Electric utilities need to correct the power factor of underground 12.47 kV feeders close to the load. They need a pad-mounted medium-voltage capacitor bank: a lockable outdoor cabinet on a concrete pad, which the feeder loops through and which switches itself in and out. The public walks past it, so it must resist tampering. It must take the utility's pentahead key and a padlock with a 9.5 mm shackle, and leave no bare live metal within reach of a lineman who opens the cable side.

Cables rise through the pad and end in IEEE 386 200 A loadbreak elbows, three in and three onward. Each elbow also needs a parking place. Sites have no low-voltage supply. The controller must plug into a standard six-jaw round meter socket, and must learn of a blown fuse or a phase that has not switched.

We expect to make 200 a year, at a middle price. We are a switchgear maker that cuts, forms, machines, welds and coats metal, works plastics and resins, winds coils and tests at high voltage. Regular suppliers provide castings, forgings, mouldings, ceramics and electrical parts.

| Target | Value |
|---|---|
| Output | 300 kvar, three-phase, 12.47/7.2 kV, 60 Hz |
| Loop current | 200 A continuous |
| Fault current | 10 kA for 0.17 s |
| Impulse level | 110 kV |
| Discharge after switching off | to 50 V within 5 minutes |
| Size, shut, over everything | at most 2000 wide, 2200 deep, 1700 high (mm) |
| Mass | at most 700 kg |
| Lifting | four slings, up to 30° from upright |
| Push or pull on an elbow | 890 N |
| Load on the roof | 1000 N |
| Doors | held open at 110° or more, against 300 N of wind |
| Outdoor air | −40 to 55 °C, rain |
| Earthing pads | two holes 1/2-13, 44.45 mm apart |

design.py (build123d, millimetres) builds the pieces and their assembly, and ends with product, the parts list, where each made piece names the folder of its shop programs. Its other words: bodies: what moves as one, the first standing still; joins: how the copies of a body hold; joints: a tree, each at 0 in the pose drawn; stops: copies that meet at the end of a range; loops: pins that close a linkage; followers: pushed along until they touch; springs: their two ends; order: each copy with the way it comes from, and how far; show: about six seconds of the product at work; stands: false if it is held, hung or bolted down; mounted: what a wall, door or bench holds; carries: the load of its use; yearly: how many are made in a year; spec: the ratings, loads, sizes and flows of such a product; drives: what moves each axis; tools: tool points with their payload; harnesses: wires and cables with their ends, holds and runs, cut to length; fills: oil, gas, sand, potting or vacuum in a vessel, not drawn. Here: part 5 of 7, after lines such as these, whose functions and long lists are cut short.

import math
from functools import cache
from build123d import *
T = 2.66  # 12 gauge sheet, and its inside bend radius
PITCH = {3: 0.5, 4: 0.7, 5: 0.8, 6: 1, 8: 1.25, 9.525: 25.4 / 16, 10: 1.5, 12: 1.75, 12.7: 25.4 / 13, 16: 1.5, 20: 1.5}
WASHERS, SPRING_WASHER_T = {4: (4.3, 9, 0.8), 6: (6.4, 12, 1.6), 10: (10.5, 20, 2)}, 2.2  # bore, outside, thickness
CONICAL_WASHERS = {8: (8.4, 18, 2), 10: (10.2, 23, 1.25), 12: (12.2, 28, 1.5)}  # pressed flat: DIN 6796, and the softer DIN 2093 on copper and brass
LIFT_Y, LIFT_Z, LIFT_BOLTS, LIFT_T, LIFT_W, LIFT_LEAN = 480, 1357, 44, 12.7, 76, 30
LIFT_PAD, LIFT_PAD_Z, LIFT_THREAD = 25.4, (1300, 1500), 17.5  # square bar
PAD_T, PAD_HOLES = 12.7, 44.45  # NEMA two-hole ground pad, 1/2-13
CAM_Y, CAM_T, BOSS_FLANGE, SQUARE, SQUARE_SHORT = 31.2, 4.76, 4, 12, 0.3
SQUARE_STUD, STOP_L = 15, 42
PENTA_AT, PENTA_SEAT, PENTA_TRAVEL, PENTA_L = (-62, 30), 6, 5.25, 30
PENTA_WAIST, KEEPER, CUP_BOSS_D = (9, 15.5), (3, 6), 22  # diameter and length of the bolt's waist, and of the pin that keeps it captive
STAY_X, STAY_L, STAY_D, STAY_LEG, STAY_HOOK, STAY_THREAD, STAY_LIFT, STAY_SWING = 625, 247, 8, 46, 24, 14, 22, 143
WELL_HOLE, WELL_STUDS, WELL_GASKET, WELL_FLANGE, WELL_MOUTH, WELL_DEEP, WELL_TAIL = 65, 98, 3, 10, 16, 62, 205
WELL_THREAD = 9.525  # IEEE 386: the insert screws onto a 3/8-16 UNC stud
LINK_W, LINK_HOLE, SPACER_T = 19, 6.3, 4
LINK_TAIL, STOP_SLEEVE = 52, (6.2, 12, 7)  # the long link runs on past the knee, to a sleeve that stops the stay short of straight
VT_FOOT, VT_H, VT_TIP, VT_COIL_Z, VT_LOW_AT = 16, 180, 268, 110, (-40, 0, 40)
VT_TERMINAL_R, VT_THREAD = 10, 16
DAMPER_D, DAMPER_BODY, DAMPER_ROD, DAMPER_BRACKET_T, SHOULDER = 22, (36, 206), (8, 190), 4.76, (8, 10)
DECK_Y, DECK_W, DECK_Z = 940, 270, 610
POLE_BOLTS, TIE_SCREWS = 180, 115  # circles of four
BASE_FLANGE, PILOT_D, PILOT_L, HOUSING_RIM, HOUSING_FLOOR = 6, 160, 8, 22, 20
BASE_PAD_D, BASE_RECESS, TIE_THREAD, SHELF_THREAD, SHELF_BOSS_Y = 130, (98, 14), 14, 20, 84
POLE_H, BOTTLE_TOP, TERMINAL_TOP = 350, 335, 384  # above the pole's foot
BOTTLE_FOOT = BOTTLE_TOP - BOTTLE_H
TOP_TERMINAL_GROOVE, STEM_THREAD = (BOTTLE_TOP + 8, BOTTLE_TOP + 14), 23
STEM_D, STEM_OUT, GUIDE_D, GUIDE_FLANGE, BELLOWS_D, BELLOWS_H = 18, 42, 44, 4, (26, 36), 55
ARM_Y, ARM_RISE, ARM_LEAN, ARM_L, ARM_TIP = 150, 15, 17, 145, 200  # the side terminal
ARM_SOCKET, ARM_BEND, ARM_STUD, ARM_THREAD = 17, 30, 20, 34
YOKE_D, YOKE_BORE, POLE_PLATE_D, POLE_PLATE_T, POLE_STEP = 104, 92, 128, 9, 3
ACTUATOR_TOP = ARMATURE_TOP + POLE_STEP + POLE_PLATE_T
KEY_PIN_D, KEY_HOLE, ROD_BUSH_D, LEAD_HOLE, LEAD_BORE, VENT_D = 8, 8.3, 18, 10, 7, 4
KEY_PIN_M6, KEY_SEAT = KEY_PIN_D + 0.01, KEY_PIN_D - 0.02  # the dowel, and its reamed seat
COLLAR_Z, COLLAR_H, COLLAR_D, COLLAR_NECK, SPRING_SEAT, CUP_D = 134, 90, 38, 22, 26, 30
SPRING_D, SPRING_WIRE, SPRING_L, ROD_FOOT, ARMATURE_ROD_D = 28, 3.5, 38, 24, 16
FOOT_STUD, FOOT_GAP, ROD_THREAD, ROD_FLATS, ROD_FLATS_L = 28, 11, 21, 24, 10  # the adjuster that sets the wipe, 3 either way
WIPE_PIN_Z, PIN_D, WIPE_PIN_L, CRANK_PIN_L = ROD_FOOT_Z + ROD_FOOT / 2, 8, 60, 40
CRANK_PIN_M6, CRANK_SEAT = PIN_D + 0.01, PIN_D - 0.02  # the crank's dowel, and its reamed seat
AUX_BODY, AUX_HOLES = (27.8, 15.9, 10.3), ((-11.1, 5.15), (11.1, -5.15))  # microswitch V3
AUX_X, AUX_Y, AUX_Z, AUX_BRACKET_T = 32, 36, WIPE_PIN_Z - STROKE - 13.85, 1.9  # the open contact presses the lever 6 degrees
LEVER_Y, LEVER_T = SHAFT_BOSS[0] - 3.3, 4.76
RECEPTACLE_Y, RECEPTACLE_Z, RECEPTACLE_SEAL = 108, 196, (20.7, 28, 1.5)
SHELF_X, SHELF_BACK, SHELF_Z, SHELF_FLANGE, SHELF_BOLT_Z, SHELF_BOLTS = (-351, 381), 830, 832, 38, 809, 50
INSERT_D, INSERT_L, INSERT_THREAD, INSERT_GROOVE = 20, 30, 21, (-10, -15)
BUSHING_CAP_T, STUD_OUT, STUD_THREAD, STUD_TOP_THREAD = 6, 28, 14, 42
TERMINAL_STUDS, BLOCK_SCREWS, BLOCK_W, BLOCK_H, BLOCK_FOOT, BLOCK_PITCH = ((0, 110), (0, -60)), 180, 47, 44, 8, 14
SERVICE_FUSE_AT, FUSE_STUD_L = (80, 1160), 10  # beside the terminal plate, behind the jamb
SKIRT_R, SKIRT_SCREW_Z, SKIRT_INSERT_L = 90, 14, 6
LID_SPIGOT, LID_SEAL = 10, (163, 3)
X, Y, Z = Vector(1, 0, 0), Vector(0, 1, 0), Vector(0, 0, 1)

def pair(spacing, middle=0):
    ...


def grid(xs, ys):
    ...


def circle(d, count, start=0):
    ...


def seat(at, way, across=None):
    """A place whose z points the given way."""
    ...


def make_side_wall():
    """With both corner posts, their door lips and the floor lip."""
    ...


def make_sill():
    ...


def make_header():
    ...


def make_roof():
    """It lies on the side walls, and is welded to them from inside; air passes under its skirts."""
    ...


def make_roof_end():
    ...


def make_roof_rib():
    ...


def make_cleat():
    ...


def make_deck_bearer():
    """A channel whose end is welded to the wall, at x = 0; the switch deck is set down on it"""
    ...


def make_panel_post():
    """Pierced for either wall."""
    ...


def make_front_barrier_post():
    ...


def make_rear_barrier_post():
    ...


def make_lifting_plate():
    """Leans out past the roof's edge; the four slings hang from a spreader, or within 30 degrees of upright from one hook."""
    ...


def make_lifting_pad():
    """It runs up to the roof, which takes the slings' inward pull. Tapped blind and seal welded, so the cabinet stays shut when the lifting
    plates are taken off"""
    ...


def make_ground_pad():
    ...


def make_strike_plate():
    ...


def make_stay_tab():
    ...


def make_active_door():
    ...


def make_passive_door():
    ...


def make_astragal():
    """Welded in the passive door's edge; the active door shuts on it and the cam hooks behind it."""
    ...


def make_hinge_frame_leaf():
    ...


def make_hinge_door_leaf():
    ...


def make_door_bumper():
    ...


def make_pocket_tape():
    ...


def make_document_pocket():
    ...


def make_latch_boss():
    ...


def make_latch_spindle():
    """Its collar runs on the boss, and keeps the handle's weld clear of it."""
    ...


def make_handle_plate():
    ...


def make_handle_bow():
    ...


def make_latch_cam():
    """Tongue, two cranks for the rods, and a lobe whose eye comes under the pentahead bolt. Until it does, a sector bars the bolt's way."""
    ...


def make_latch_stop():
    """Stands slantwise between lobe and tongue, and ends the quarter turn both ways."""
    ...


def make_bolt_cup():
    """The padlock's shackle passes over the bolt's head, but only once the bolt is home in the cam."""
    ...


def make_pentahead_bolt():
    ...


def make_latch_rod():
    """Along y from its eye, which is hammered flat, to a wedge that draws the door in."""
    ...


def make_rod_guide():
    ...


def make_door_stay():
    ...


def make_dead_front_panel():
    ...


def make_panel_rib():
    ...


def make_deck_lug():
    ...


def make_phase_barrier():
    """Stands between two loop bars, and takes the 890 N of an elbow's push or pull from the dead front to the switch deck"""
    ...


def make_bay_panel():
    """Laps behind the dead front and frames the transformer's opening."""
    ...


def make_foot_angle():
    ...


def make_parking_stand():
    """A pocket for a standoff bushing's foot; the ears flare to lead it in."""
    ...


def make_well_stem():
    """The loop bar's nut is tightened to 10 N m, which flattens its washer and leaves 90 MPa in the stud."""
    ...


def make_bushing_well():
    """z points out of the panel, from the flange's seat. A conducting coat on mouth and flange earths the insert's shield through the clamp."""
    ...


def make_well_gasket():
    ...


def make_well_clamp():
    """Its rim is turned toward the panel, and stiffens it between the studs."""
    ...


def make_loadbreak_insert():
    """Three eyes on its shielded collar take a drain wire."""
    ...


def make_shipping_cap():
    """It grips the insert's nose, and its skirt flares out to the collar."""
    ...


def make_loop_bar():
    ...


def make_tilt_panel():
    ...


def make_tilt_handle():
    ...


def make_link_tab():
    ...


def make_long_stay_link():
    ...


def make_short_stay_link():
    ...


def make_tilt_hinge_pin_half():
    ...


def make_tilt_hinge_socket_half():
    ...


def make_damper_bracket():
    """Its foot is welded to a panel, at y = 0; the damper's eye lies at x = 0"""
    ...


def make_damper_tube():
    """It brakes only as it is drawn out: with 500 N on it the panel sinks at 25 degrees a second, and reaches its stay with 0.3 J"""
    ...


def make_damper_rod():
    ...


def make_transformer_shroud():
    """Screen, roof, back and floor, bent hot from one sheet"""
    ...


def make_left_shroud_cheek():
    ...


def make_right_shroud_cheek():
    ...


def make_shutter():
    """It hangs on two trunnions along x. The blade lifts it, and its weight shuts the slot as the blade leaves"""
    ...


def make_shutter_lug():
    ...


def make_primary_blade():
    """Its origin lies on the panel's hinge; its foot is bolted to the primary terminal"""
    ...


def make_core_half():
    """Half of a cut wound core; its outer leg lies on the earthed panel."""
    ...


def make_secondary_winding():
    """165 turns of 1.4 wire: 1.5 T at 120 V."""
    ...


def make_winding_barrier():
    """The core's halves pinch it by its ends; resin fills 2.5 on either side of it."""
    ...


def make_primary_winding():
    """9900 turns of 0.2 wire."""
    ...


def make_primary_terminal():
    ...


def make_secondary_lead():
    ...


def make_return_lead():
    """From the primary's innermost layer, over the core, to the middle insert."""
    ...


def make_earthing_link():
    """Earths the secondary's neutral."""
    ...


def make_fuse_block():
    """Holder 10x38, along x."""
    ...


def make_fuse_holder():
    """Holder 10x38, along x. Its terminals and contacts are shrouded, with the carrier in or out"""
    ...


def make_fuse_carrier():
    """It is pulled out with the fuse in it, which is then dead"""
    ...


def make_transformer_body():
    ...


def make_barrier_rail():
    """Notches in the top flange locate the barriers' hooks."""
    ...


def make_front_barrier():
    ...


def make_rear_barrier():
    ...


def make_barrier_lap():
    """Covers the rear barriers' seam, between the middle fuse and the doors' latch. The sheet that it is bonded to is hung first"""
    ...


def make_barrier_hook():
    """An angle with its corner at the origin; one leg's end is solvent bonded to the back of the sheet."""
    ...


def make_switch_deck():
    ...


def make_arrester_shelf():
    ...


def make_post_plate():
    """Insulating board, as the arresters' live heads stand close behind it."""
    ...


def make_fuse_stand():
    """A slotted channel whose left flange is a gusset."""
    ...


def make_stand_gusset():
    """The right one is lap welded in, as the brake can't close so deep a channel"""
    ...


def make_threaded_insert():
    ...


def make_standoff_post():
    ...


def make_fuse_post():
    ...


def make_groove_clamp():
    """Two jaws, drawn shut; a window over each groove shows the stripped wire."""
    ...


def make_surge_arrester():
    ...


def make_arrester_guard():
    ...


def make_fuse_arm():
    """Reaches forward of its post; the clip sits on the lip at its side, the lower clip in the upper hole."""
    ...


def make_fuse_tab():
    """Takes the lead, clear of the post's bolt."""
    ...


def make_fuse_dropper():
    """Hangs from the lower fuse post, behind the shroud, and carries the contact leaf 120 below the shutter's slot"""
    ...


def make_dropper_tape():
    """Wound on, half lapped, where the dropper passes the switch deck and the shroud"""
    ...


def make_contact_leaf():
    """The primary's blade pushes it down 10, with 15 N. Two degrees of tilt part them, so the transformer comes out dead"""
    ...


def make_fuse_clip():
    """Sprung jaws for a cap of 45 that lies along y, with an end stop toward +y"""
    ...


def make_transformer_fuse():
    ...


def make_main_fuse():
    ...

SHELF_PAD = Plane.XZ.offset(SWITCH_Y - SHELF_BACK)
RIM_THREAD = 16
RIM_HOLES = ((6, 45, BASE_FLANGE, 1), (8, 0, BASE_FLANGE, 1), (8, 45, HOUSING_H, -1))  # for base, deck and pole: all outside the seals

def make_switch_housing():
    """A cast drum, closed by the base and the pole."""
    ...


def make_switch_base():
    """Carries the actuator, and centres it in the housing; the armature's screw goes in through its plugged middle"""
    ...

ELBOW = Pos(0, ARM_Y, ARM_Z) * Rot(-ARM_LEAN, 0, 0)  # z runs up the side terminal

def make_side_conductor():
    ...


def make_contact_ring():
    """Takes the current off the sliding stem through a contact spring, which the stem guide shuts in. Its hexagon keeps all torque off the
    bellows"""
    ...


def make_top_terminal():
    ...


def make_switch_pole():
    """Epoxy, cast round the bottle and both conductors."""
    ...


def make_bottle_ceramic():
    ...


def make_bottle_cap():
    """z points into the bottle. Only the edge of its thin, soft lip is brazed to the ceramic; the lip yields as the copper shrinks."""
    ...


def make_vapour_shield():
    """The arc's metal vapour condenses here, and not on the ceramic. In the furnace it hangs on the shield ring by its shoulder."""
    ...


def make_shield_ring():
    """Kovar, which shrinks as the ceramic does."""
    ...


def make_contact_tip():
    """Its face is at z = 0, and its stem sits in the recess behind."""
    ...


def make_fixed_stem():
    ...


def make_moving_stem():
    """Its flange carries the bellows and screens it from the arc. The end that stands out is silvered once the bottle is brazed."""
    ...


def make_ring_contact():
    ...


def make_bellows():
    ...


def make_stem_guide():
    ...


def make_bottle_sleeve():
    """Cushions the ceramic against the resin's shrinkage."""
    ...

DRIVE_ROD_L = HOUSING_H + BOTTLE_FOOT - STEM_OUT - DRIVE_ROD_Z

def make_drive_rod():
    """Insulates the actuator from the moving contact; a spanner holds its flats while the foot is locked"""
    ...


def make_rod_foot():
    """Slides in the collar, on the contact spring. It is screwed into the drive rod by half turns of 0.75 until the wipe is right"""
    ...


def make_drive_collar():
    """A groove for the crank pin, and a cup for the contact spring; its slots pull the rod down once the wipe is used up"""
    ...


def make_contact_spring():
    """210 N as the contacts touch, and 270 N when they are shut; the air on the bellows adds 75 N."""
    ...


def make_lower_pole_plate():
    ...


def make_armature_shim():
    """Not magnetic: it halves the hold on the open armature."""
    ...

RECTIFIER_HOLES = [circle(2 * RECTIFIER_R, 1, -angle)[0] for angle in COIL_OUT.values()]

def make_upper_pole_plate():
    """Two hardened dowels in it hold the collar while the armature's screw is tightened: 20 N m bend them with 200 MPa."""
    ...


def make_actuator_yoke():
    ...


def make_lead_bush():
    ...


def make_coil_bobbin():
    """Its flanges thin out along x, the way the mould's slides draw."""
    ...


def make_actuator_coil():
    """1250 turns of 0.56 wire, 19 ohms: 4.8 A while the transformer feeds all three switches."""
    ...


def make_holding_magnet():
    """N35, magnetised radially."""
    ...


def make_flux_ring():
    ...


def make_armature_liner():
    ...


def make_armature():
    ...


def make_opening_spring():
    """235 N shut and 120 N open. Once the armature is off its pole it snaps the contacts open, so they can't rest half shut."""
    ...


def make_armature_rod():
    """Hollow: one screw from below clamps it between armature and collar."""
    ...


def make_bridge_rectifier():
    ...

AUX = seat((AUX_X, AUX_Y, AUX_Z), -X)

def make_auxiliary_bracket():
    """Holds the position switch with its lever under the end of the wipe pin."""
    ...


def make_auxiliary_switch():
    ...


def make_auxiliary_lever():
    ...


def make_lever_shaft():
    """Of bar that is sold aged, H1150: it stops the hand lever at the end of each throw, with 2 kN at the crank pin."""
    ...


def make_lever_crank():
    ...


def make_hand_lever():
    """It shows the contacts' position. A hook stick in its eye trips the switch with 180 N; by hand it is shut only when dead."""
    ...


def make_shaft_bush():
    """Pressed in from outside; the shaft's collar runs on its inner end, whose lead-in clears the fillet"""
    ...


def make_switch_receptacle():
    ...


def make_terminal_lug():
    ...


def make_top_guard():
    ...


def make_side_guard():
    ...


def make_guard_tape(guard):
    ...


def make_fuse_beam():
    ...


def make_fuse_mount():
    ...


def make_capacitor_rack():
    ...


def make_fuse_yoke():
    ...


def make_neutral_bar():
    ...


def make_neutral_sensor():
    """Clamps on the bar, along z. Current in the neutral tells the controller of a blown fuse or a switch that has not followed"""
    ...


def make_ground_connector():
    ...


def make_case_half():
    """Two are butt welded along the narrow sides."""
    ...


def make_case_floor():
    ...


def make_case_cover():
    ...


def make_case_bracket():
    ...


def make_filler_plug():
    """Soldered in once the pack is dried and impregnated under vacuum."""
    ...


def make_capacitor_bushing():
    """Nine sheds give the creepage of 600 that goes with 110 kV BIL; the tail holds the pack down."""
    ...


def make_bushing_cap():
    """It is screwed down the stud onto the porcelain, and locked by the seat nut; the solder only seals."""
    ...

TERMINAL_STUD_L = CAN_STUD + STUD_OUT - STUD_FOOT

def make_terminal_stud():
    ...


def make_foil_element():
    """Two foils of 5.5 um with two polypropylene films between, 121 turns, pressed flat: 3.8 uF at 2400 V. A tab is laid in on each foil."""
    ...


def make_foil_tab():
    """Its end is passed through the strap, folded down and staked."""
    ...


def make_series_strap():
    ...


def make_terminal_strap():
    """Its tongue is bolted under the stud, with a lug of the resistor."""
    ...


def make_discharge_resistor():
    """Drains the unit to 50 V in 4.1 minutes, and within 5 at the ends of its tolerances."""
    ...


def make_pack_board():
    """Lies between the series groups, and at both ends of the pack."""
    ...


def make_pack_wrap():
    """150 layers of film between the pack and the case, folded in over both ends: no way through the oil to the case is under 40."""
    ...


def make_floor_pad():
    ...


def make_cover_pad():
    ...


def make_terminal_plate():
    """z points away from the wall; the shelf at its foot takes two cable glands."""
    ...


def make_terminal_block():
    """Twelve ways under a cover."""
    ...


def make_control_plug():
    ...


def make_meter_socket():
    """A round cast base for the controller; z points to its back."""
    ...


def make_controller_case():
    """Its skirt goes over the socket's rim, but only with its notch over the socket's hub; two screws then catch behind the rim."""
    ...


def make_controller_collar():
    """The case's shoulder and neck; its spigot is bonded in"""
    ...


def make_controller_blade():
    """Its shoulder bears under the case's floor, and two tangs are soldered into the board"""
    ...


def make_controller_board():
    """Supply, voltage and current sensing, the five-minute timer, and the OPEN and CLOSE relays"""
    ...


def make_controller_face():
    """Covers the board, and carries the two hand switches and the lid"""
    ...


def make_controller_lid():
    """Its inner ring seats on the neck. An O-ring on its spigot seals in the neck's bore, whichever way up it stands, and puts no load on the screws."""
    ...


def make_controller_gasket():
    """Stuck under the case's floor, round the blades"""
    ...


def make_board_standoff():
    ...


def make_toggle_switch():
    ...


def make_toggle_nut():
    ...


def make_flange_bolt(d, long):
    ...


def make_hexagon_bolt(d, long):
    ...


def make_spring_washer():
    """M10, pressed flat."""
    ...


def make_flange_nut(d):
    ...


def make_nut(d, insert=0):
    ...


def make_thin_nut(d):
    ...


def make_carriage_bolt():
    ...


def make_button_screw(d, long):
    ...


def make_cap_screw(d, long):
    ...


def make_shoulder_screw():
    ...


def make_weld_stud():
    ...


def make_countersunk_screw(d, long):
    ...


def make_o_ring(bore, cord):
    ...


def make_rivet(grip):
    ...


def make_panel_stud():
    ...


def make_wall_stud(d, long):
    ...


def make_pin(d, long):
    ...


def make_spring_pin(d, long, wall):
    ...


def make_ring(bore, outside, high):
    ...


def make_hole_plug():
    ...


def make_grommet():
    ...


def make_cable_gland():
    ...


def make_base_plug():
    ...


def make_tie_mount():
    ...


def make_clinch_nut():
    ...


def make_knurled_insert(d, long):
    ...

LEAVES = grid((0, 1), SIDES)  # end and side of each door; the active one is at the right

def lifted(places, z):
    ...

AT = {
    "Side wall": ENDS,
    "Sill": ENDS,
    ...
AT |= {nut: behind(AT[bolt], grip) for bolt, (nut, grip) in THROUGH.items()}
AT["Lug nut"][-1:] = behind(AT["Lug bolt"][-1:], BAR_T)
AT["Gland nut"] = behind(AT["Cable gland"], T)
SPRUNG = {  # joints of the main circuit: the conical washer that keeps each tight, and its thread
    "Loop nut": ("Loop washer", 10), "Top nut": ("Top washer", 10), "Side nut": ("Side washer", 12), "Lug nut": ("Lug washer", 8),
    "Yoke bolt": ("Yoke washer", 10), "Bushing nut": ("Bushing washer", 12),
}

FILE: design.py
for fastener, (washer, size) in SPRUNG.items():
    AT[washer], AT[fastener] = AT[fastener], lifted(AT[fastener], CONICAL_WASHERS[size][2])

if __name__ == "__main__":
    assembly = Compound(children=[
        *[place * make_side_wall() for place in AT["Side wall"]],  # Side wall
        *[place * make_sill() for place in AT["Sill"]],  # Sill
        *[place * make_header() for place in AT["Header"]],  # Header
        *[place * make_roof() for place in AT["Roof"]],  # Roof
        *[place * make_roof_end() for place in AT["Roof end"]],  # Roof end
        *[place * make_roof_rib() for place in AT["Roof rib"]],  # Roof rib
        *[place * make_cleat() for place in AT["Cleat"]],  # Cleat
        *[place * make_deck_bearer() for place in AT["Deck bearer"]],  # Deck bearer
        *[place * make_panel_post() for place in AT["Panel post"]],  # Panel post
        *[place * make_front_barrier_post() for place in AT["Front barrier post"]],  # Front barrier post
        *[place * make_rear_barrier_post() for place in AT["Rear barrier post"]],  # Rear barrier post
        *[place * make_lifting_plate() for place in AT["Lifting plate"]],  # Lifting plate
        *[place * make_lifting_pad() for place in AT["Lifting pad"]],  # Lifting pad
        *[place * make_flange_bolt(12, 30) for place in AT["Lifting bolt"]],  # Lifting bolt
        *[place * make_ground_pad() for place in AT["Ground pad"]],  # Ground pad
        *[place * make_ground_connector() for place in AT["Ground connector"]],  # Ground connector
        *[place * make_strike_plate() for place in AT["Strike plate"]],  # Strike plate
        *[place * make_stay_tab() for place in AT["Stay tab"]],  # Stay tab
        *[place * make_door_stay() for place in AT["Door stay"]],  # Door stay
        *[place * make_nut(8, 2.4) for place in AT["Stay nut"]],  # Stay nut
        *[place * make_door_bumper() for place in AT["Door bumper"]],  # Door bumper
        *[place * make_active_door() for place in AT["Active door"]],  # Active door
        *[place * make_passive_door() for place in AT["Passive door"]],  # Passive door
        *[place * make_astragal() for place in AT["Astragal"]],  # Astragal
        *[place * make_hinge_frame_leaf() for place in AT["Hinge frame leaf"]],  # Hinge frame leaf
        *[place * make_hinge_door_leaf() for place in AT["Hinge door leaf"]],  # Hinge door leaf
        *[place * make_carriage_bolt() for place in AT["Jamb bolt"]],  # Jamb bolt
        *[place * make_carriage_bolt() for place in AT["Door bolt"]],  # Door bolt
        *[place * make_document_pocket() for place in AT["Document pocket"]],  # Document pocket
        *[place * make_pocket_tape() for place in AT["Pocket tape"]],  # Pocket tape
        *[place * make_latch_boss() for place in AT["Latch boss"]],  # Latch boss
        *[place * make_latch_spindle() for place in AT["Latch spindle"]],  # Latch spindle
        *[place * make_handle_plate() for place in AT["Handle plate"]],  # Handle plate
        *[place * make_handle_bow() for place in AT["Handle bow"]],  # Handle bow
        *[place * make_latch_cam() for place in AT["Latch cam"]],  # Latch cam
        *[place * make_ring(*WASHERS[10]) for place in AT["Spindle washer"]],  # Spindle washer
        *[place * make_nut(10, 3) for place in AT["Spindle nut"]],  # Spindle nut
        *[place * make_latch_stop() for place in AT["Latch stop"]],  # Latch stop
        *[place * make_bolt_cup() for place in AT["Bolt cup"]],  # Bolt cup
        *[place * make_pentahead_bolt() for place in AT["Pentahead bolt"]],  # Pentahead bolt
        *[place * make_pin(*KEEPER) for place in AT["Keeper pin"]],  # Keeper pin
        *[place * make_latch_rod() for place in AT["Latch rod"]],  # Latch rod
        *[place * make_rivet(9) for place in AT["Rod rivet"]],  # Rod rivet
        *[place * make_rod_guide() for place in AT["Rod guide"]],  # Rod guide
        *[place * make_dead_front_panel() for place in AT["Dead front panel"]],  # Dead front panel
        *[place * make_panel_rib() for place in AT["Panel rib"]],  # Panel rib
        *[place * make_deck_lug() for place in AT["Deck lug"]],  # Deck lug
        *[place * make_phase_barrier() for place in AT["Phase barrier"]],  # Phase barrier
        *[place * make_flange_bolt(6, 20) for place in AT["Barrier bolt"]],  # Barrier bolt
        *[place * make_flange_nut(6) for place in AT["Barrier nut"]],  # Barrier nut
        *[place * make_bay_panel() for place in AT["Bay panel"]],  # Bay panel
        *[place * make_foot_angle() for place in AT["Foot angle"]],  # Foot angle
        *[place * make_flange_bolt(6, 16) for place in AT["Panel bolt"]],  # Panel bolt
        *[place * make_flange_bolt(6, 16) for place in AT["Foot bolt"]],  # Foot bolt
        *[place * make_parking_stand() for place in AT["Parking stand"]],  # Parking stand
        *[place * make_bushing_well() for place in AT["Bushing well"]],  # Bushing well
        *[place * make_well_stem() for place in AT["Well stem"]],  # Well stem
        *[place * make_well_gasket() for place in AT["Well gasket"]],  # Well gasket
        *[place * make_well_clamp() for place in AT["Well clamp"]],  # Well clamp
        *[place * make_panel_stud() for place in AT["Panel stud"]],  # Panel stud
        *[place * make_nut(8) for place in AT["Stud nut"]],  # Stud nut
        *[place * make_loadbreak_insert() for place in AT["Loadbreak insert"]],  # Loadbreak insert
        *[place * make_shipping_cap() for place in AT["Shipping cap"]],  # Shipping cap
        *[place * make_loop_bar() for place in AT["Loop bar"]],  # Loop bar
        *[place * make_nut(10) for place in AT["Loop nut"]],  # Loop nut
        *[place * make_ring(*CONICAL_WASHERS[10]) for place in AT["Loop washer"]],  # Loop washer
        *[place * make_hole_plug() for place in AT["Hole plug"]],  # Hole plug
        *[place * make_grommet() for place in AT["Grommet"]],  # Grommet
        *[place * make_cable_gland() for place in AT["Cable gland"]],  # Cable gland
        *[place * make_tilt_panel() for place in AT["Tilt panel"]],  # Tilt panel
        *[place * make_tilt_handle() for place in AT["Tilt handle"]],  # Tilt handle
        *[place * make_tilt_hinge_pin_half() for place in AT["Tilt hinge pin half"]],  # Tilt hinge pin half
        *[place * make_tilt_hinge_socket_half() for place in AT["Tilt hinge socket half"]],  # Tilt hinge socket half
        *[place * make_flange_bolt(6, 12) for place in AT["Tilt screw"]],  # Tilt screw
        *[place * make_clinch_nut() for place in AT["Bay clinch nut"]],  # Bay clinch nut
        *[place * make_long_stay_link() for place in AT["Long stay link"]],  # Long stay link
        *[place * make_short_stay_link() for place in AT["Short stay link"]],  # Short stay link
        *[place * make_ring(6.2, 12, SPACER_T) for place in AT["Link spacer"]],  # Link spacer
        *[place * make_link_tab() for place in AT["Link tab"]],  # Link tab
        *[place * make_rivet(9.5) for place in AT["Link rivet"]],  # Link rivet
        *[place * make_ring(*STOP_SLEEVE) for place in AT["Stop sleeve"]],  # Stop sleeve
        *[place * make_rivet(9.7) for place in AT["Stop rivet"]],  # Stop rivet
        *[place * make_damper_bracket() for place in AT["Damper bracket"]],  # Damper bracket
        *[place * make_damper_tube() for place in AT["Damper tube"]],  # Damper tube
        *[place * make_damper_rod() for place in AT["Damper rod"]],  # Damper rod
        *[place * make_shoulder_screw() for place in AT["Damper screw"]],  # Damper screw
        *[place * make_flange_nut(6) for place in AT["Damper nut"]],  # Damper nut
        *[place * make_transformer_shroud() for place in AT["Transformer shroud"]],  # Transformer shroud
        *[place * make_left_shroud_cheek() for place in AT["Left shroud cheek"]],  # Left shroud cheek
        *[place * make_right_shroud_cheek() for place in AT["Right shroud cheek"]],  # Right shroud cheek
        *[place * make_weld_stud() for place in AT["Shroud stud"]],  # Shroud stud
        *[place * make_flange_nut(6) for place in AT["Shroud nut"]],  # Shroud nut
        *[place * make_shutter() for place in AT["Shutter"]],  # Shutter
        *[place * make_shutter_lug() for place in AT["Shutter lug"]],  # Shutter lug
        *[place * make_primary_blade() for place in AT["Primary blade"]],  # Primary blade
        *[place * make_flange_bolt(8, 16) for place in AT["Blade bolt"]],  # Blade bolt
        *[place * make_transformer_body() for place in AT["Transformer body"]],  # Transformer body
        *[place * make_core_half() for place in AT["Core half"]],  # Core half
        *[place * make_winding_barrier() for place in AT["Winding barrier"]],  # Winding barrier
        *[place * make_secondary_winding() for place in AT["Secondary winding"]],  # Secondary winding
        *[place * make_primary_winding() for place in AT["Primary winding"]],  # Primary winding
        *[place * make_primary_terminal() for place in AT["Primary terminal"]],  # Primary terminal
        *[place * make_secondary_lead() for place in AT["Secondary lead"]],  # Secondary lead
        *[place * make_return_lead() for place in AT["Return lead"]],  # Return lead
        *[place * make_earthing_link() for place in AT["Earthing link"]],  # Earthing link
        *[place * make_flange_bolt(10, 16) for place in AT["Secondary bolt"]],  # Secondary bolt
        *[place * make_fuse_block() for place in AT["Fuse block"]],  # Fuse block
        *[place * make_pin(10.3, 38) for place in AT["Secondary fuse"]],  # Secondary fuse
        *[place * make_pin(10.3, 38) for place in AT["Service fuse"]],  # Service fuse
        *[place * make_fuse_holder() for place in AT["Fuse holder"]],  # Fuse holder
        *[place * make_fuse_carrier() for place in AT["Fuse carrier"]],  # Fuse carrier
        *[place * make_nut(4) for place in AT["Fuse holder nut"]],  # Fuse holder nut
        *[place * make_wall_stud(4, FUSE_STUD_L) for place in AT["Fuse holder stud"]],  # Fuse holder stud
        *[place * make_button_screw(4, 16) for place in AT["Fuse block screw"]],  # Fuse block screw
        *[place * make_nut(4) for place in AT["Fuse block nut"]],  # Fuse block nut
        *[place * make_button_screw(8, 30) for place in AT["Transformer screw"]],  # Transformer screw
        *[place * make_flange_bolt(10, 20) for place in AT["Earth bolt"]],  # Earth bolt
        *[place * make_barrier_rail() for place in AT["Barrier rail"]],  # Barrier rail
        *[place * make_flange_bolt(6, 16) for place in AT["Rail bolt"]],  # Rail bolt
        *[place * make_front_barrier() for place in AT["Front barrier"]],  # Front barrier
        *[place * make_rear_barrier() for place in AT["Rear barrier"]],  # Rear barrier
        *[place * make_barrier_lap() for place in AT["Barrier lap"]],  # Barrier lap
        *[place * make_barrier_hook() for place in AT["Barrier hook"]],  # Barrier hook
        *[place * make_switch_deck() for place in AT["Switch deck"]],  # Switch deck
        *[place * make_flange_bolt(10, 20) for place in AT["Deck bolt"]],  # Deck bolt
        *[place * make_arrester_shelf() for place in AT["Arrester shelf"]],  # Arrester shelf
        *[place * make_flange_bolt(10, 20) for place in AT["Shelf bolt"]],  # Shelf bolt
        *[place * make_post_plate() for place in AT["Post plate"]],  # Post plate
        *[place * make_flange_bolt(8, 20) for place in AT["Plate bolt"]],  # Plate bolt
        *[place * make_standoff_post() for place in AT["Standoff post"]],  # Standoff post
        *[place * make_fuse_post() for place in AT["Fuse post"]],  # Fuse post
        *[place * make_threaded_insert() for place in AT["Threaded insert"]],  # Threaded insert
        *[place * make_flange_bolt(10, 20) for place in AT["Standoff bolt"]],  # Standoff bolt
        *[place * make_groove_clamp() for place in AT["Groove clamp"]],  # Groove clamp
        *[place * make_ring(*WASHERS[10]) for place in AT["Clamp washer"]],  # Clamp washer
        *[place * make_spring_washer() for place in AT["Clamp spring washer"]],  # Clamp spring washer
        *[place * make_hexagon_bolt(10, 35) for place in AT["Clamp bolt"]],  # Clamp bolt
        *[place * make_surge_arrester() for place in AT["Surge arrester"]],  # Surge arrester
        *[place * make_flange_bolt(10, 20) for place in AT["Arrester bolt"]],  # Arrester bolt
        *[place * make_arrester_guard() for place in AT["Arrester guard"]],  # Arrester guard
        *[place * make_guard_tape("arrester") for place in AT["Arrester tape"]],  # Arrester tape
        *[place * make_fuse_stand() for place in AT["Fuse stand"]],  # Fuse stand
        *[place * make_stand_gusset() for place in AT["Stand gusset"]],  # Stand gusset
        *[place * make_flange_bolt(10, 20) for place in AT["Stand bolt"]],  # Stand bolt
        *[place * make_fuse_arm() for place in AT["Fuse arm"]],  # Fuse arm
        *[place * make_fuse_tab() for place in AT["Fuse tab"]],  # Fuse tab
        *[place * make_fuse_dropper() for place in AT["Fuse dropper"]],  # Fuse dropper
        *[place * make_dropper_tape() for place in AT["Dropper tape"]],  # Dropper tape
        *[place * make_contact_leaf() for place in AT["Contact leaf"]],  # Contact leaf
        *[place * make_flange_bolt(6, 16) for place in AT["Leaf bolt"]],  # Leaf bolt
        *[place * make_flange_nut(6) for place in AT["Leaf nut"]],  # Leaf nut
        *[place * make_flange_bolt(10, 25) for place in AT["Arm bolt"]],  # Arm bolt
        *[place * make_fuse_clip() for place in AT["Fuse clip"]],  # Fuse clip
        *[place * make_flange_bolt(10, 20) for place in AT["Clip bolt"]],  # Clip bolt
        *[place * make_transformer_fuse() for place in AT["Transformer fuse"]],  # Transformer fuse
        *[place * make_flange_bolt(8, 20) for place in AT["Lug bolt"]],  # Lug bolt
        *[place * make_switch_housing() for place in AT["Switch housing"]],  # Switch housing
        *[place * make_switch_base() for place in AT["Switch base"]],  # Switch base
        *[place * make_countersunk_screw(6, 20) for place in AT["Base screw"]],  # Base screw
        *[place * make_base_plug() for place in AT["Base plug"]],  # Base plug
        *[place * make_o_ring(155, 3) for place in AT["Housing seal"]],  # Housing seal
        *[place * make_flange_bolt(8, 20) for place in AT["Switch bolt"]],  # Switch bolt
        *[place * make_switch_pole() for place in AT["Switch pole"]],  # Switch pole
        *[place * make_flange_bolt(8, 25) for place in AT["Pole bolt"]],  # Pole bolt
        *[place * make_top_terminal() for place in AT["Top terminal"]],  # Top terminal
        *[place * make_terminal_lug() for place in AT["Terminal lug"]],  # Terminal lug
        *[place * make_nut(10) for place in AT["Top nut"]],  # Top nut
        *[place * make_ring(*CONICAL_WASHERS[10]) for place in AT["Top washer"]],  # Top washer
        *[place * make_contact_ring() for place in AT["Contact ring"]],  # Contact ring
        *[place * make_side_conductor() for place in AT["Side conductor"]],  # Side conductor
        *[place * make_nut(12) for place in AT["Side seat nut"]],  # Side seat nut
        *[place * make_nut(12) for place in AT["Side nut"]],  # Side nut
        *[place * make_ring(*CONICAL_WASHERS[12]) for place in AT["Side washer"]],  # Side washer
        *[place * make_ring_contact() for place in AT["Ring contact"]],  # Ring contact
        *[place * make_bottle_ceramic() for place in AT["Bottle ceramic"]],  # Bottle ceramic
        *[place * make_bottle_cap() for place in AT["Bottle cap"]],  # Bottle cap
        *[place * make_vapour_shield() for place in AT["Vapour shield"]],  # Vapour shield
        *[place * make_shield_ring() for place in AT["Shield ring"]],  # Shield ring
        *[place * make_contact_tip() for place in AT["Contact tip"]],  # Contact tip
        *[place * make_fixed_stem() for place in AT["Fixed stem"]],  # Fixed stem
        *[place * make_moving_stem() for place in AT["Moving stem"]],  # Moving stem
        *[place * make_bellows() for place in AT["Bellows"]],  # Bellows
        *[place * make_stem_guide() for place in AT["Stem guide"]],  # Stem guide
        *[place * make_bottle_sleeve() for place in AT["Bottle sleeve"]],  # Bottle sleeve
        *[place * make_drive_rod() for place in AT["Drive rod"]],  # Drive rod
        *[place * make_rod_foot() for place in AT["Rod foot"]],  # Rod foot
        *[place * make_thin_nut(10) for place in AT["Rod lock nut"]],  # Rod lock nut
        *[place * make_drive_collar() for place in AT["Drive collar"]],  # Drive collar
        *[place * make_spring_pin(PIN_D, WIPE_PIN_L, 0.75) for place in AT["Wipe pin"]],  # Wipe pin
        *[place * make_contact_spring() for place in AT["Contact spring"]],  # Contact spring
        *[place * make_armature_rod() for place in AT["Armature rod"]],  # Armature rod
        *[place * make_armature() for place in AT["Armature"]],  # Armature
        *[place * make_armature_liner() for place in AT["Armature liner"]],  # Armature liner
        *[place * make_armature_shim() for place in AT["Armature shim"]],  # Armature shim
        *[place * make_cap_screw(8, 100) for place in AT["Armature screw"]],  # Armature screw
        *[place * make_opening_spring() for place in AT["Opening spring"]],  # Opening spring
        *[place * make_actuator_yoke() for place in AT["Actuator yoke"]],  # Actuator yoke
        *[place * make_lead_bush() for place in AT["Lead bush"]],  # Lead bush
        *[place * make_lower_pole_plate() for place in AT["Lower pole plate"]],  # Lower pole plate
        *[place * make_upper_pole_plate() for place in AT["Upper pole plate"]],  # Upper pole plate
        *[place * make_ring(ARMATURE_ROD_D, ROD_BUSH_D, 10) for place in AT["Rod bush"]],  # Rod bush
        *[place * make_pin(KEY_PIN_M6, 32) for place in AT["Key pin"]],  # Key pin
        *[place * make_coil_bobbin() for place in AT["Coil bobbin"]],  # Coil bobbin
        *[place * make_actuator_coil() for place in AT["Actuator coil"]],  # Actuator coil
        *[place * make_holding_magnet() for place in AT["Holding magnet"]],  # Holding magnet
        *[place * make_flux_ring() for place in AT["Flux ring"]],  # Flux ring
        *[place * make_cap_screw(6, 110) for place in AT["Tie screw"]],  # Tie screw
        *[place * make_bridge_rectifier() for place in AT["Bridge rectifier"]],  # Bridge rectifier
        *[place * make_cap_screw(5, 16) for place in AT["Rectifier screw"]],  # Rectifier screw
        *[place * make_auxiliary_bracket() for place in AT["Auxiliary bracket"]],  # Auxiliary bracket
        *[place * make_auxiliary_switch() for place in AT["Auxiliary switch"]],  # Auxiliary switch
        *[place * make_auxiliary_lever() for place in AT["Auxiliary lever"]],  # Auxiliary lever
        *[place * make_button_screw(3, 14) for place in AT["Auxiliary screw"]],  # Auxiliary screw
        *[place * make_o_ring(13.5, 1.5) for place in AT["Shaft seal"]],  # Shaft seal
        *[place * make_lever_shaft() for place in AT["Lever shaft"]],  # Lever shaft
        *[place * make_shaft_bush() for place in AT["Shaft bush"]],  # Shaft bush
        *[place * make_lever_crank() for place in AT["Lever crank"]],  # Lever crank
        *[place * make_pin(CRANK_PIN_M6, CRANK_PIN_L) for place in AT["Crank pin"]],  # Crank pin
        *[place * make_hand_lever() for place in AT["Hand lever"]],  # Hand lever
        *[place * make_ring(*WASHERS[10]) for place in AT["Lever washer"]],  # Lever washer
        *[place * make_nut(10, 3) for place in AT["Lever nut"]],  # Lever nut
        *[place * make_ring(*RECEPTACLE_SEAL) for place in AT["Receptacle seal"]],  # Receptacle seal

        *[place * make_switch_receptacle() for place in AT["Switch receptacle"]],  # Switch receptacle
        *[place * make_top_guard() for place in AT["Top guard"]],  # Top guard
        *[place * make_guard_tape("top") for place in AT["Top tape"]],  # Top tape
        *[place * make_side_guard() for place in AT["Side guard"]],  # Side guard
        *[place * make_guard_tape("side") for place in AT["Side tape"]],  # Side tape
        *[place * make_fuse_beam() for place in AT["Fuse beam"]],  # Fuse beam
        *[place * make_flange_bolt(10, 20) for place in AT["Beam bolt"]],  # Beam bolt
        *[place * make_fuse_mount() for place in AT["Fuse mount"]],  # Fuse mount
        *[place * make_flange_bolt(10, 25) for place in AT["Mount bolt"]],  # Mount bolt
        *[place * make_flange_bolt(10, 25) for place in AT["Upper post bolt"]],  # Upper post bolt
        *[place * make_flange_bolt(10, 20) for place in AT["Lower post bolt"]],  # Lower post bolt
        *[place * make_fuse_yoke() for place in AT["Fuse yoke"]],  # Fuse yoke
        *[place * make_flange_bolt(10, 20) for place in AT["Yoke bolt"]],  # Yoke bolt
        *[place * make_ring(*CONICAL_WASHERS[10]) for place in AT["Yoke washer"]],  # Yoke washer
        *[place * make_main_fuse() for place in AT["Main fuse"]],  # Main fuse
        *[place * make_capacitor_rack() for place in AT["Capacitor rack"]],  # Capacitor rack
        *[place * make_flange_bolt(10, 20) for place in AT["Rack bolt"]],  # Rack bolt
        *[place * make_flange_bolt(10, 20) for place in AT["Capacitor bolt"]],  # Capacitor bolt
        *[place * make_flange_nut(10) for place in AT["Weld nut"]],  # Weld nut
        *[place * make_neutral_bar() for place in AT["Neutral bar"]],  # Neutral bar
        *[place * make_neutral_sensor() for place in AT["Neutral sensor"]],  # Neutral sensor
        *[place * make_thin_nut(12) for place in AT["Bushing seat nut"]],  # Bushing seat nut
        *[place * make_nut(12) for place in AT["Bushing nut"]],  # Bushing nut
        *[place * make_ring(*CONICAL_WASHERS[12]) for place in AT["Bushing washer"]],  # Bushing washer
        *[place * make_case_half() for place in AT["Case half"]],  # Case half
        *[place * make_case_floor() for place in AT["Case floor"]],  # Case floor
        *[place * make_case_cover() for place in AT["Case cover"]],  # Case cover
        *[place * make_case_bracket() for place in AT["Case bracket"]],  # Case bracket
        *[place * make_filler_plug() for place in AT["Filler plug"]],  # Filler plug
        *[place * make_capacitor_bushing() for place in AT["Capacitor bushing"]],  # Capacitor bushing
        *[place * make_bushing_cap() for place in AT["Bushing cap"]],  # Bushing cap
        *[place * make_terminal_stud() for place in AT["Terminal stud"]],  # Terminal stud
        *[place * make_button_screw(6, 12) for place in AT["Strap screw"]],  # Strap screw
        *[place * make_foil_element() for place in AT["Foil element"]],  # Foil element
        *[place * make_foil_tab() for place in AT["Foil tab"]],  # Foil tab
        *[place * make_series_strap() for place in AT["Series strap"]],  # Series strap
        *[place * make_terminal_strap() for place in AT["Terminal strap"]],  # Terminal strap
        *[place * make_discharge_resistor() for place in AT["Discharge resistor"]],  # Discharge resistor
        *[place * make_pack_board() for place in AT["Pack board"]],  # Pack board
        *[place * make_pack_wrap() for place in AT["Pack wrap"]],  # Pack wrap
        *[place * make_floor_pad() for place in AT["Floor pad"]],  # Floor pad
        *[place * make_cover_pad() for place in AT["Cover pad"]],  # Cover pad
        *[place * make_terminal_plate() for place in AT["Terminal plate"]],  # Terminal plate
        *[place * make_wall_stud(6, 12) for place in AT["Wall stud"]],  # Wall stud
        *[place * make_flange_nut(6) for place in AT["Wall nut"]],  # Wall nut
        *[place * make_terminal_block() for place in AT["Terminal block"]],  # Terminal block
        *[place * make_ring(*WASHERS[4]) for place in AT["Block washer"]],  # Block washer
        *[place * make_button_screw(4, 12) for place in AT["Block screw"]],  # Block screw
        *[place * make_control_plug() for place in AT["Control plug"]],  # Control plug
        *[place * make_tie_mount() for place in AT["Tie mount"]],  # Tie mount
        *[place * make_meter_socket() for place in AT["Meter socket"]],  # Meter socket
        *[place * make_controller_case() for place in AT["Controller case"]],  # Controller case
        *[place * make_knurled_insert(4, SKIRT_INSERT_L) for place in AT["Skirt insert"]],  # Skirt insert
        *[place * make_button_screw(4, 10) for place in AT["Skirt screw"]],  # Skirt screw
        *[place * make_controller_collar() for place in AT["Controller collar"]],  # Controller collar
        *[place * make_controller_lid() for place in AT["Controller lid"]],  # Controller lid
        *[place * make_o_ring(*LID_SEAL) for place in AT["Lid seal"]],  # Lid seal
        *[place * make_controller_gasket() for place in AT["Controller gasket"]],  # Controller gasket
        *[place * make_controller_blade() for place in AT["Controller blade"]],  # Controller blade
        *[place * make_controller_board() for place in AT["Controller board"]],  # Controller board
        *[place * make_knurled_insert(3, 5) for place in AT["Board insert"]],  # Board insert
        *[place * make_board_standoff() for place in AT["Board standoff"]],  # Board standoff
        *[place * make_controller_face() for place in AT["Controller face"]],  # Controller face
        *[place * make_button_screw(3, 8) for place in AT["Face screw"]],  # Face screw
        *[place * make_toggle_switch() for place in AT["Toggle switch"]],  # Toggle switch
        *[place * make_toggle_nut() for place in AT["Toggle nut"]],  # Toggle nut
        *[place * make_knurled_insert(6, 10) for place in AT["Lid insert"]],  # Lid insert
        *[place * make_ring(*WASHERS[6]) for place in AT["Lid washer"]],  # Lid washer
        *[place * make_button_screw(6, 12) for place in AT["Lid screw"]],  # Lid screw
        *[place * make_flange_nut(6) for place in AT["Jamb nut"]],  # Jamb nut
        *[place * make_flange_nut(6) for place in AT["Door nut"]],  # Door nut
        *[place * make_flange_nut(6) for place in AT["Panel nut"]],  # Panel nut
        *[place * make_flange_nut(6) for place in AT["Foot nut"]],  # Foot nut
        *[place * make_flange_nut(8) for place in AT["Transformer nut"]],  # Transformer nut
        *[place * make_flange_nut(10) for place in AT["Earth nut"]],  # Earth nut
        *[place * make_flange_nut(6) for place in AT["Rail nut"]],  # Rail nut
        *[place * make_flange_nut(10) for place in AT["Deck nut"]],  # Deck nut
        *[place * make_flange_nut(8) for place in AT["Plate nut"]],  # Plate nut
        *[place * make_flange_nut(10) for place in AT["Stand nut"]],  # Stand nut
        *[place * make_flange_nut(10) for place in AT["Clip nut"]],  # Clip nut
        *[place * make_flange_nut(8) for place in AT["Lug nut"]],  # Lug nut
        *[place * make_ring(*CONICAL_WASHERS[8]) for place in AT["Lug washer"]],  # Lug washer
        *[place * make_flange_nut(10) for place in AT["Beam nut"]],  # Beam nut
        *[place * make_flange_nut(10) for place in AT["Mount nut"]],  # Mount nut
        *[place * make_flange_nut(10) for place in AT["Rack nut"]],  # Rack nut
        *[place * make_nut(16) for place in AT["Gland nut"]],  # Gland nut
    ])


# ---- The product

GREEN, GREY, STAINLESS = "#4b5236 paint", "#b9bdc0 paint", "stainless steel"
STEEL, SS304, COPPER, OFHC = "mild steel S235", "stainless steel 304", "copper ETP", "copper OFHC"
EPOXY, URETHANE = "cast epoxy", "cast polyurethane"
PHASES = "ABC"
END_NAMES = ("front", "rear")
DOOR_NAMES = [f"{END_NAMES[end]} {'right' if side > 0 else 'left'}" for end, side in LEAVES]


def each(piece, share=0, shares=1):
    """The copies of a piece, or one of their equal shares."""
    count = len(AT[piece]) // shares
    return [f"{piece}-{share * count + k + 1}" for k in range(count)]


def shared(pieces, share=0, shares=1):
    return [copy for piece in pieces for copy in each(piece, share, shares)]


def place_of(copy):
    piece, _, number = copy.rpartition("-")
    return AT[piece][int(number) - 1]


def listed(v):
    return [round(c, 6) for c in v]


def point(place, x=0, y=0, z=0):
    return listed((place * Pos(x, y, z)).position)


def way_of(place, x=0, y=0, z=1):
    return listed((place * Pos(x, y, z)).position - place.position)


def thread(d, start, end, male=False, at=Location()):
    return {"male": male, "d": d, "pitch": PITCH[d], "from": point(at, z=start), "to": point(at, z=end)}


def tapped(d, plane, places, start, end):
    return [thread(d, start, end, at=Location(plane) * Pos(x, y, 0)) for x, y in places]


def made(names, material, finish, **more):
    return {name: {"folder": name.lower().replace(" ", "_"), "material": material, "finish": finish, **more} for name in names}


def bought(names, what, material=None, finish=None, grams=None, **more):
    words = {"material": material, "finish": finish, "grams": grams}
    return {name: {"bought": what, **{k: v for k, v in words.items() if v}, **more} for name in names}


def flange_bolts(names, d, long, grams):
    return bought(names, f"hex flange bolt M{d} x {long}, stainless A2, DIN 6921", SS304, STAINLESS, grams, threads=[thread(d, -2 * PITCH[d], -long, True)])


def flange_nuts(names, d, grams, face="serrated"):
    """Serrations lock the nut, and bite through the coat to earth the panel."""
    return bought(names, f"{face} flange nut M{d}, stainless A2, DIN 6923", SS304, STAINLESS, grams, threads=[thread(d, 0, d)])


DOOR_HINGE, TILT_HINGE = "stainless butt hinge 54 x 56 x 2.5 for carriage bolts", "weld-on barrel hinge 12 x 60, steel, without a ring"
MICROSWITCH = "lever microswitch V3, long lever 50 mm, 10 A 250 V"
SAFE_HOLDER = "finger-safe fuse holder 10x38 with a pull-out carrier, IP20, 600 V 30 A"
DAMPER = "hydraulic damper 22/8, stroke 100, eyes 8, 1800 N, damped in extension, silicone oil"

PIECES = {
    **made(["Side wall", "Sill", "Header", "Roof", "Roof end", "Roof rib", "Cleat", "Panel post", "Front barrier post", "Rear barrier post",
            "Lifting plate", "Stay tab", "Active door", "Passive door", "Astragal", "Rod guide", "Latch stop", "Switch deck",
            "Deck bearer", "Deck lug", "Fuse beam", "Capacitor rack"], STEEL, GREEN),
    **made(["Lifting pad"], STEEL, GREEN, threads=tapped(12, Plane.XY, grid([0], pair(LIFT_BOLTS)), 0, LIFT_THREAD)),
    **made(["Dead front panel", "Bay panel", "Foot angle", "Tilt panel", "Tilt handle", "Long stay link", "Short stay link", "Barrier rail",
            "Arrester shelf", "Fuse stand", "Stand gusset", "Link tab", "Panel rib", "Damper bracket"], STEEL, GREY),
    **made(["Terminal plate"], STEEL, GREY, threads=tapped(4, Plane.XY, grid(pair(BLOCK_SCREWS), [0]), 0, T)),
    **made(["Parking stand"], SS304, GREY),
    **made(["Strike plate", "Handle plate", "Handle bow", "Latch boss", "Latch cam", "Latch rod", "Well clamp"], SS304, STAINLESS),
    **made(["Ground pad"], SS304, GREEN, threads=tapped(12.7, Plane.XY, grid(pair(PAD_HOLES), [0]), 0, PAD_T)),
    **made(["Latch spindle"], SS304, STAINLESS, threads=[thread(10, CAM_Y + CAM_T, CAM_Y + CAM_T + SQUARE_STUD, True)]),
    **made(["Bolt cup"], SS304, STAINLESS, threads=[thread(12, PENTA_SEAT, CAM_Y - 0.7)]),
    **made(["Door stay"], SS304, STAINLESS, threads=[thread(STAY_D, STAY_THREAD - STAY_LEG, -STAY_LEG, True)]),
    **made(["Front barrier", "Rear barrier", "Barrier lap", "Transformer shroud", "Left shroud cheek", "Right shroud cheek", "Shutter lug"], "PC", "clear"),
    **made(["Shutter"], EPOXY, "#c8283a plastic"),
    **made(["Barrier hook"], "PC", "white plastic"),
    **made(["Bushing well"], EPOXY, "#2a2624 plastic"),
    **made(["Well stem"], COPPER, "copper", threads=[thread(10, -WELL_TAIL - 3, -WELL_TAIL - 24, True),
                                                     thread(WELL_THREAD, WELL_MOUTH - WELL_DEEP + 3, WELL_MOUTH - WELL_DEEP + 16, True)]),
    **made(["Well gasket"], "rubber NBR", "black rubber"),
    **made(["Controller gasket"], "foam", "black rubber"),  # closed-cell EPDM
    **made(["Loop bar", "Neutral bar", "Fuse arm", "Fuse tab", "Fuse dropper", "Fuse yoke", "Earthing link", "Controller blade", "Primary blade"], COPPER, "tin"),
    **made(["Secondary lead", "Return lead"], COPPER, "copper"),
    **made(["Fuse clip", "Contact leaf"], "phosphor bronze", "tin"),
    **made(["Standoff post"], EPOXY, "#c8283a plastic"),
    **made(["Fuse post"], EPOXY, "#9aa3a8 plastic"),
    **made(["Threaded insert"], "brass C360", "brass", threads=[thread(10, 0, -INSERT_THREAD)]),
    **made(["Transformer body"], EPOXY, "#33302e plastic"),
    **made(["Core half"], "grain-oriented electrical steel", "steel"),
    **made(["Winding barrier"], "insulation winding", "#c9a86a plastic"),
    **made(["Secondary winding", "Primary winding"], "copper winding", "copper"),
    **made(["Primary terminal"], "brass C360", "tin", threads=[thread(8, VT_TIP, VT_TIP - VT_THREAD)]),
    **made(["Switch housing"], "aluminium A356", "#9aa3a8 paint", threads=[
        *(hole for d, angle, z, way in RIM_HOLES for hole in tapped(d, Plane.XY, circle(POLE_BOLTS, 4, angle), z, z + way * RIM_THREAD)),
        *tapped(10, SHELF_PAD, grid(pair(SHELF_BOLTS), [SHELF_BOLT_Z - DECK_Z]), 0, -SHELF_THREAD),
        thread(20, RECEPTACLE_Y, RECEPTACLE_Y - 11, at=seat((0, 0, RECEPTACLE_Z), Y))]),
    **made(["Switch base"], "aluminium 6061-T6", "aluminium", threads=[
        *tapped(6, Plane.XY.offset(HOUSING_FLOOR), circle(TIE_SCREWS, 4, 45), 0, -TIE_THREAD), thread(16, BASE_RECESS[1], HOUSING_FLOOR)]),
    **made(["Bottle ceramic"], "ceramic Al2O3", "white plastic"),
    **made(["Bottle cap"], OFHC, "copper"),
    **made(["Shield ring"], "nickel alloy Kovar", "nickel"),
    **made(["Fixed stem"], OFHC, "copper", threads=[thread(10, BOTTLE_TOP, BOTTLE_TOP - STEM_THREAD)]),
    **made(["Moving stem"], OFHC, "silver", threads=[thread(10, BOTTLE_FOOT - STEM_OUT, BOTTLE_FOOT - STEM_OUT + STEM_THREAD)]),
    **made(["Contact tip"], "tungsten-copper contact", "bronze"),
    **made(["Vapour shield", "Armature liner", "Armature rod", "Armature shim"], SS304, STAINLESS),
    **made(["Bellows"], "stainless steel 316L", STAINLESS),
    **made(["Stem guide"], "PTFE", "white plastic"),
    **made(["Bottle sleeve"], "silicone", "#b5533c plastic"),
    **made(["Contact spring", "Opening spring"], "spring steel", "steel"),
    **made(["Armature"], STEEL, "nickel"),
    **made(["Actuator yoke", "Lower pole plate", "Flux ring"], STEEL, "zinc steel"),
    **made(["Upper pole plate"], STEEL, "zinc steel", threads=tapped(5, Plane.XY, RECTIFIER_HOLES, 0, POLE_PLATE_T + POLE_STEP)),
    **made(["Auxiliary bracket"], STEEL, "zinc steel", threads=tapped(3, Plane(Pos(0, 0, -ACTUATOR_TOP) * AUX), AUX_HOLES, 0, -AUX_BRACKET_T)),
    **made(["Coil bobbin"], "PA6-GF30 V0", "black plastic"),
    **made(["Actuator coil"], "copper winding", "copper"),
    **made(["Holding magnet"], "magnet NdFeB", "nickel"),
    **made(["Switch pole"], EPOXY, "#8b9ba3 plastic"),
    **made(["Top terminal"], COPPER, "silver", threads=[thread(10, BOTTLE_TOP, BOTTLE_TOP - 18, True), thread(10, TERMINAL_TOP + 3, TERMINAL_TOP + 20, True)]),
    **made(["Contact ring"], COPPER, "silver"),
    **made(["Side conductor"], COPPER, "copper", threads=[thread(12, ARM_TIP + ARM_STUD - ARM_THREAD, ARM_TIP + ARM_STUD, True, ELBOW)]),
    **made(["Drive rod"], "G10 laminate", "#b8b070 plastic", threads=[thread(10, 0, ROD_THREAD), thread(10, DRIVE_ROD_L, DRIVE_ROD_L + 20, True)]),
    **made(["Rod foot"], "brass C360", "brass", threads=[thread(10, ROD_FOOT, ROD_FOOT + FOOT_STUD, True)]),
    **made(["Drive collar"], "free-cutting steel 11SMnPb30", "zinc steel", threads=[thread(8, 0, SPRING_SEAT)]),
    **made(["Shaft bush"], "bronze CuSn12", "bronze"),
    **made(["Lever shaft"], "stainless steel 17-4PH", STAINLESS, threads=[thread(10, LEVER_T - LEVER_Y, LEVER_T - LEVER_Y + SQUARE_STUD, True)]),
    **made(["Lever crank"], SS304, STAINLESS),
    **made(["Hand lever"], "aluminium 6061-T6", "#e0b020 paint"),
    **made(["Fuse mount", "Post plate", "Phase barrier"], "GPO-3 laminate", "#e6e4dc plastic"),
    **made(["Case half", "Case floor", "Case cover", "Case bracket"], "stainless steel 430", "#a9aeb1 paint"),
    **made(["Capacitor bushing"], "porcelain", "#9aa3a8 plastic"),
    **made(["Filler plug"], "brass C360", "tin"),
    **made(["Bushing cap"], "brass C360", "tin", threads=[thread(12, 0, BUSHING_CAP_T)]),
    **made(["Terminal stud"], "brass C360", "tin", threads=[thread(6, 0, STUD_THREAD), thread(12, TERMINAL_STUD_L - STUD_TOP_THREAD, TERMINAL_STUD_L, True)]),
    **made(["Foil element"], "insulation winding", "aluminium"),  # wound of film and aluminium foil together
    **made(["Series strap", "Terminal strap"], COPPER, "tin"),
    **made(["Foil tab"], COPPER, "tin", set=True),
    **made(["Pack board", "Floor pad", "Cover pad"], "pressboard", "#b08a50 plastic"),
    **made(["Pack wrap"], "insulation winding", "#e4e0d2 plastic", set=True),
    **made(["Controller case", "Controller collar"], URETHANE, "#8fa6c4 plastic"),
    **made(["Controller lid", "Controller face"], URETHANE, "#a9b2bd plastic"),
    **made(["Controller board"], "FR4", "green plastic"),

    **bought(["Hinge frame leaf", "Hinge door leaf"], DOOR_HINGE, SS304, STAINLESS, 45),
    **bought(["Tilt hinge pin half"], TILT_HINGE, STEEL, GREY, 32),
    **bought(["Tilt hinge socket half"], TILT_HINGE, STEEL, GREY, 19),
    **bought(["Damper tube"], DAMPER, STEEL, "black paint", 190),
    **bought(["Damper rod"], DAMPER, STEEL, "chrome", 85),
    **bought(["Damper screw"], "shoulder screw ISO 7379 8 x 10, M6, stainless A2", SS304, STAINLESS, 11, threads=[thread(6, -SHOULDER[1], -SHOULDER[1] - 11, True)]),
    **bought(["Shroud stud"], "weld stud M6 x 12, ISO 13918 PT, unplated", STEEL, GREY, 3, threads=[thread(6, 1, 12, True)]),
    **bought(["Dropper tape"], "self-fusing silicone busbar tape 25 x 0.5, track resistant", "silicone", "#8a3324 rubber", 110),
    **bought(["Door bumper"], "clear self-adhesive rubber pad 25 x 12 x 3", "TPU", "clear", 1),
    **bought(["Document pocket"], "print pocket 245 x 172 x 28", "ABS", "white plastic", 150),
    **bought(["Pocket tape"], "double-sided acrylic foam tape 19 x 1.1", "foam", "grey rubber", 2),
    **bought(["Ground connector"], "transformer ground connector, 1/2-13 stud", "phosphor bronze", "tin", 90, threads=[thread(12.7, 0, -12, True)]),
    **bought(["Loadbreak insert"], "loadbreak bushing insert 15 kV 200 A, IEEE 386", "moulded EPDM on copper", "#26262a plastic", 520,
             threads=[thread(WELL_THREAD, 4 - WELL_DEEP, 20 - WELL_DEEP)]),
    **bought(["Shipping cap"], "dust cap for a 200 A loadbreak insert", "LDPE", "#7f9fc8 plastic", 16),
    **bought(["Hole plug"], "grey snap-in blanking plug for a hole of 30 in 12 gauge", "pa66", "#6b6f75 plastic", 3, flexible=True),
    **bought(["Grommet"], "rubber grommet for a 16 mm hole, 16 x 12, 3 mm panel", "rubber", "black rubber", 1, flexible=True),
    **bought(["Groove clamp"], "parallel groove clamp for two conductors, bolt M10", "phosphor bronze", "tin", 53),
    **bought(["Terminal lug"], "tinned copper compression lug M10, 4 to 2 AWG", COPPER, "tin", 14),
    **bought(["Surge arrester"], "polymer surge arrester 9 kV, 7.65 kV MCOV, 10 kA", "zinc oxide in polymer", "#8b9ba3 plastic", 2100, threads=[thread(10, 0, 22)]),
    **bought(["Arrester guard"], "wildlife guard for an arrester, top entry", "PVC", "#cfc8b4 plastic", 55),
    **bought(["Top guard"], "wildlife guard 72 x 110, side entries", "PVC", "#cfc8b4 plastic", 55),
    **bought(["Side guard"], "wildlife guard 64 x 122, side entry", "PVC", "#cfc8b4 plastic", 60),
    **bought(["Arrester tape", "Top tape", "Side tape"], "grey vinyl electrical tape 19 x 0.18", "PVC", "#c9c8c2 plastic", 6),
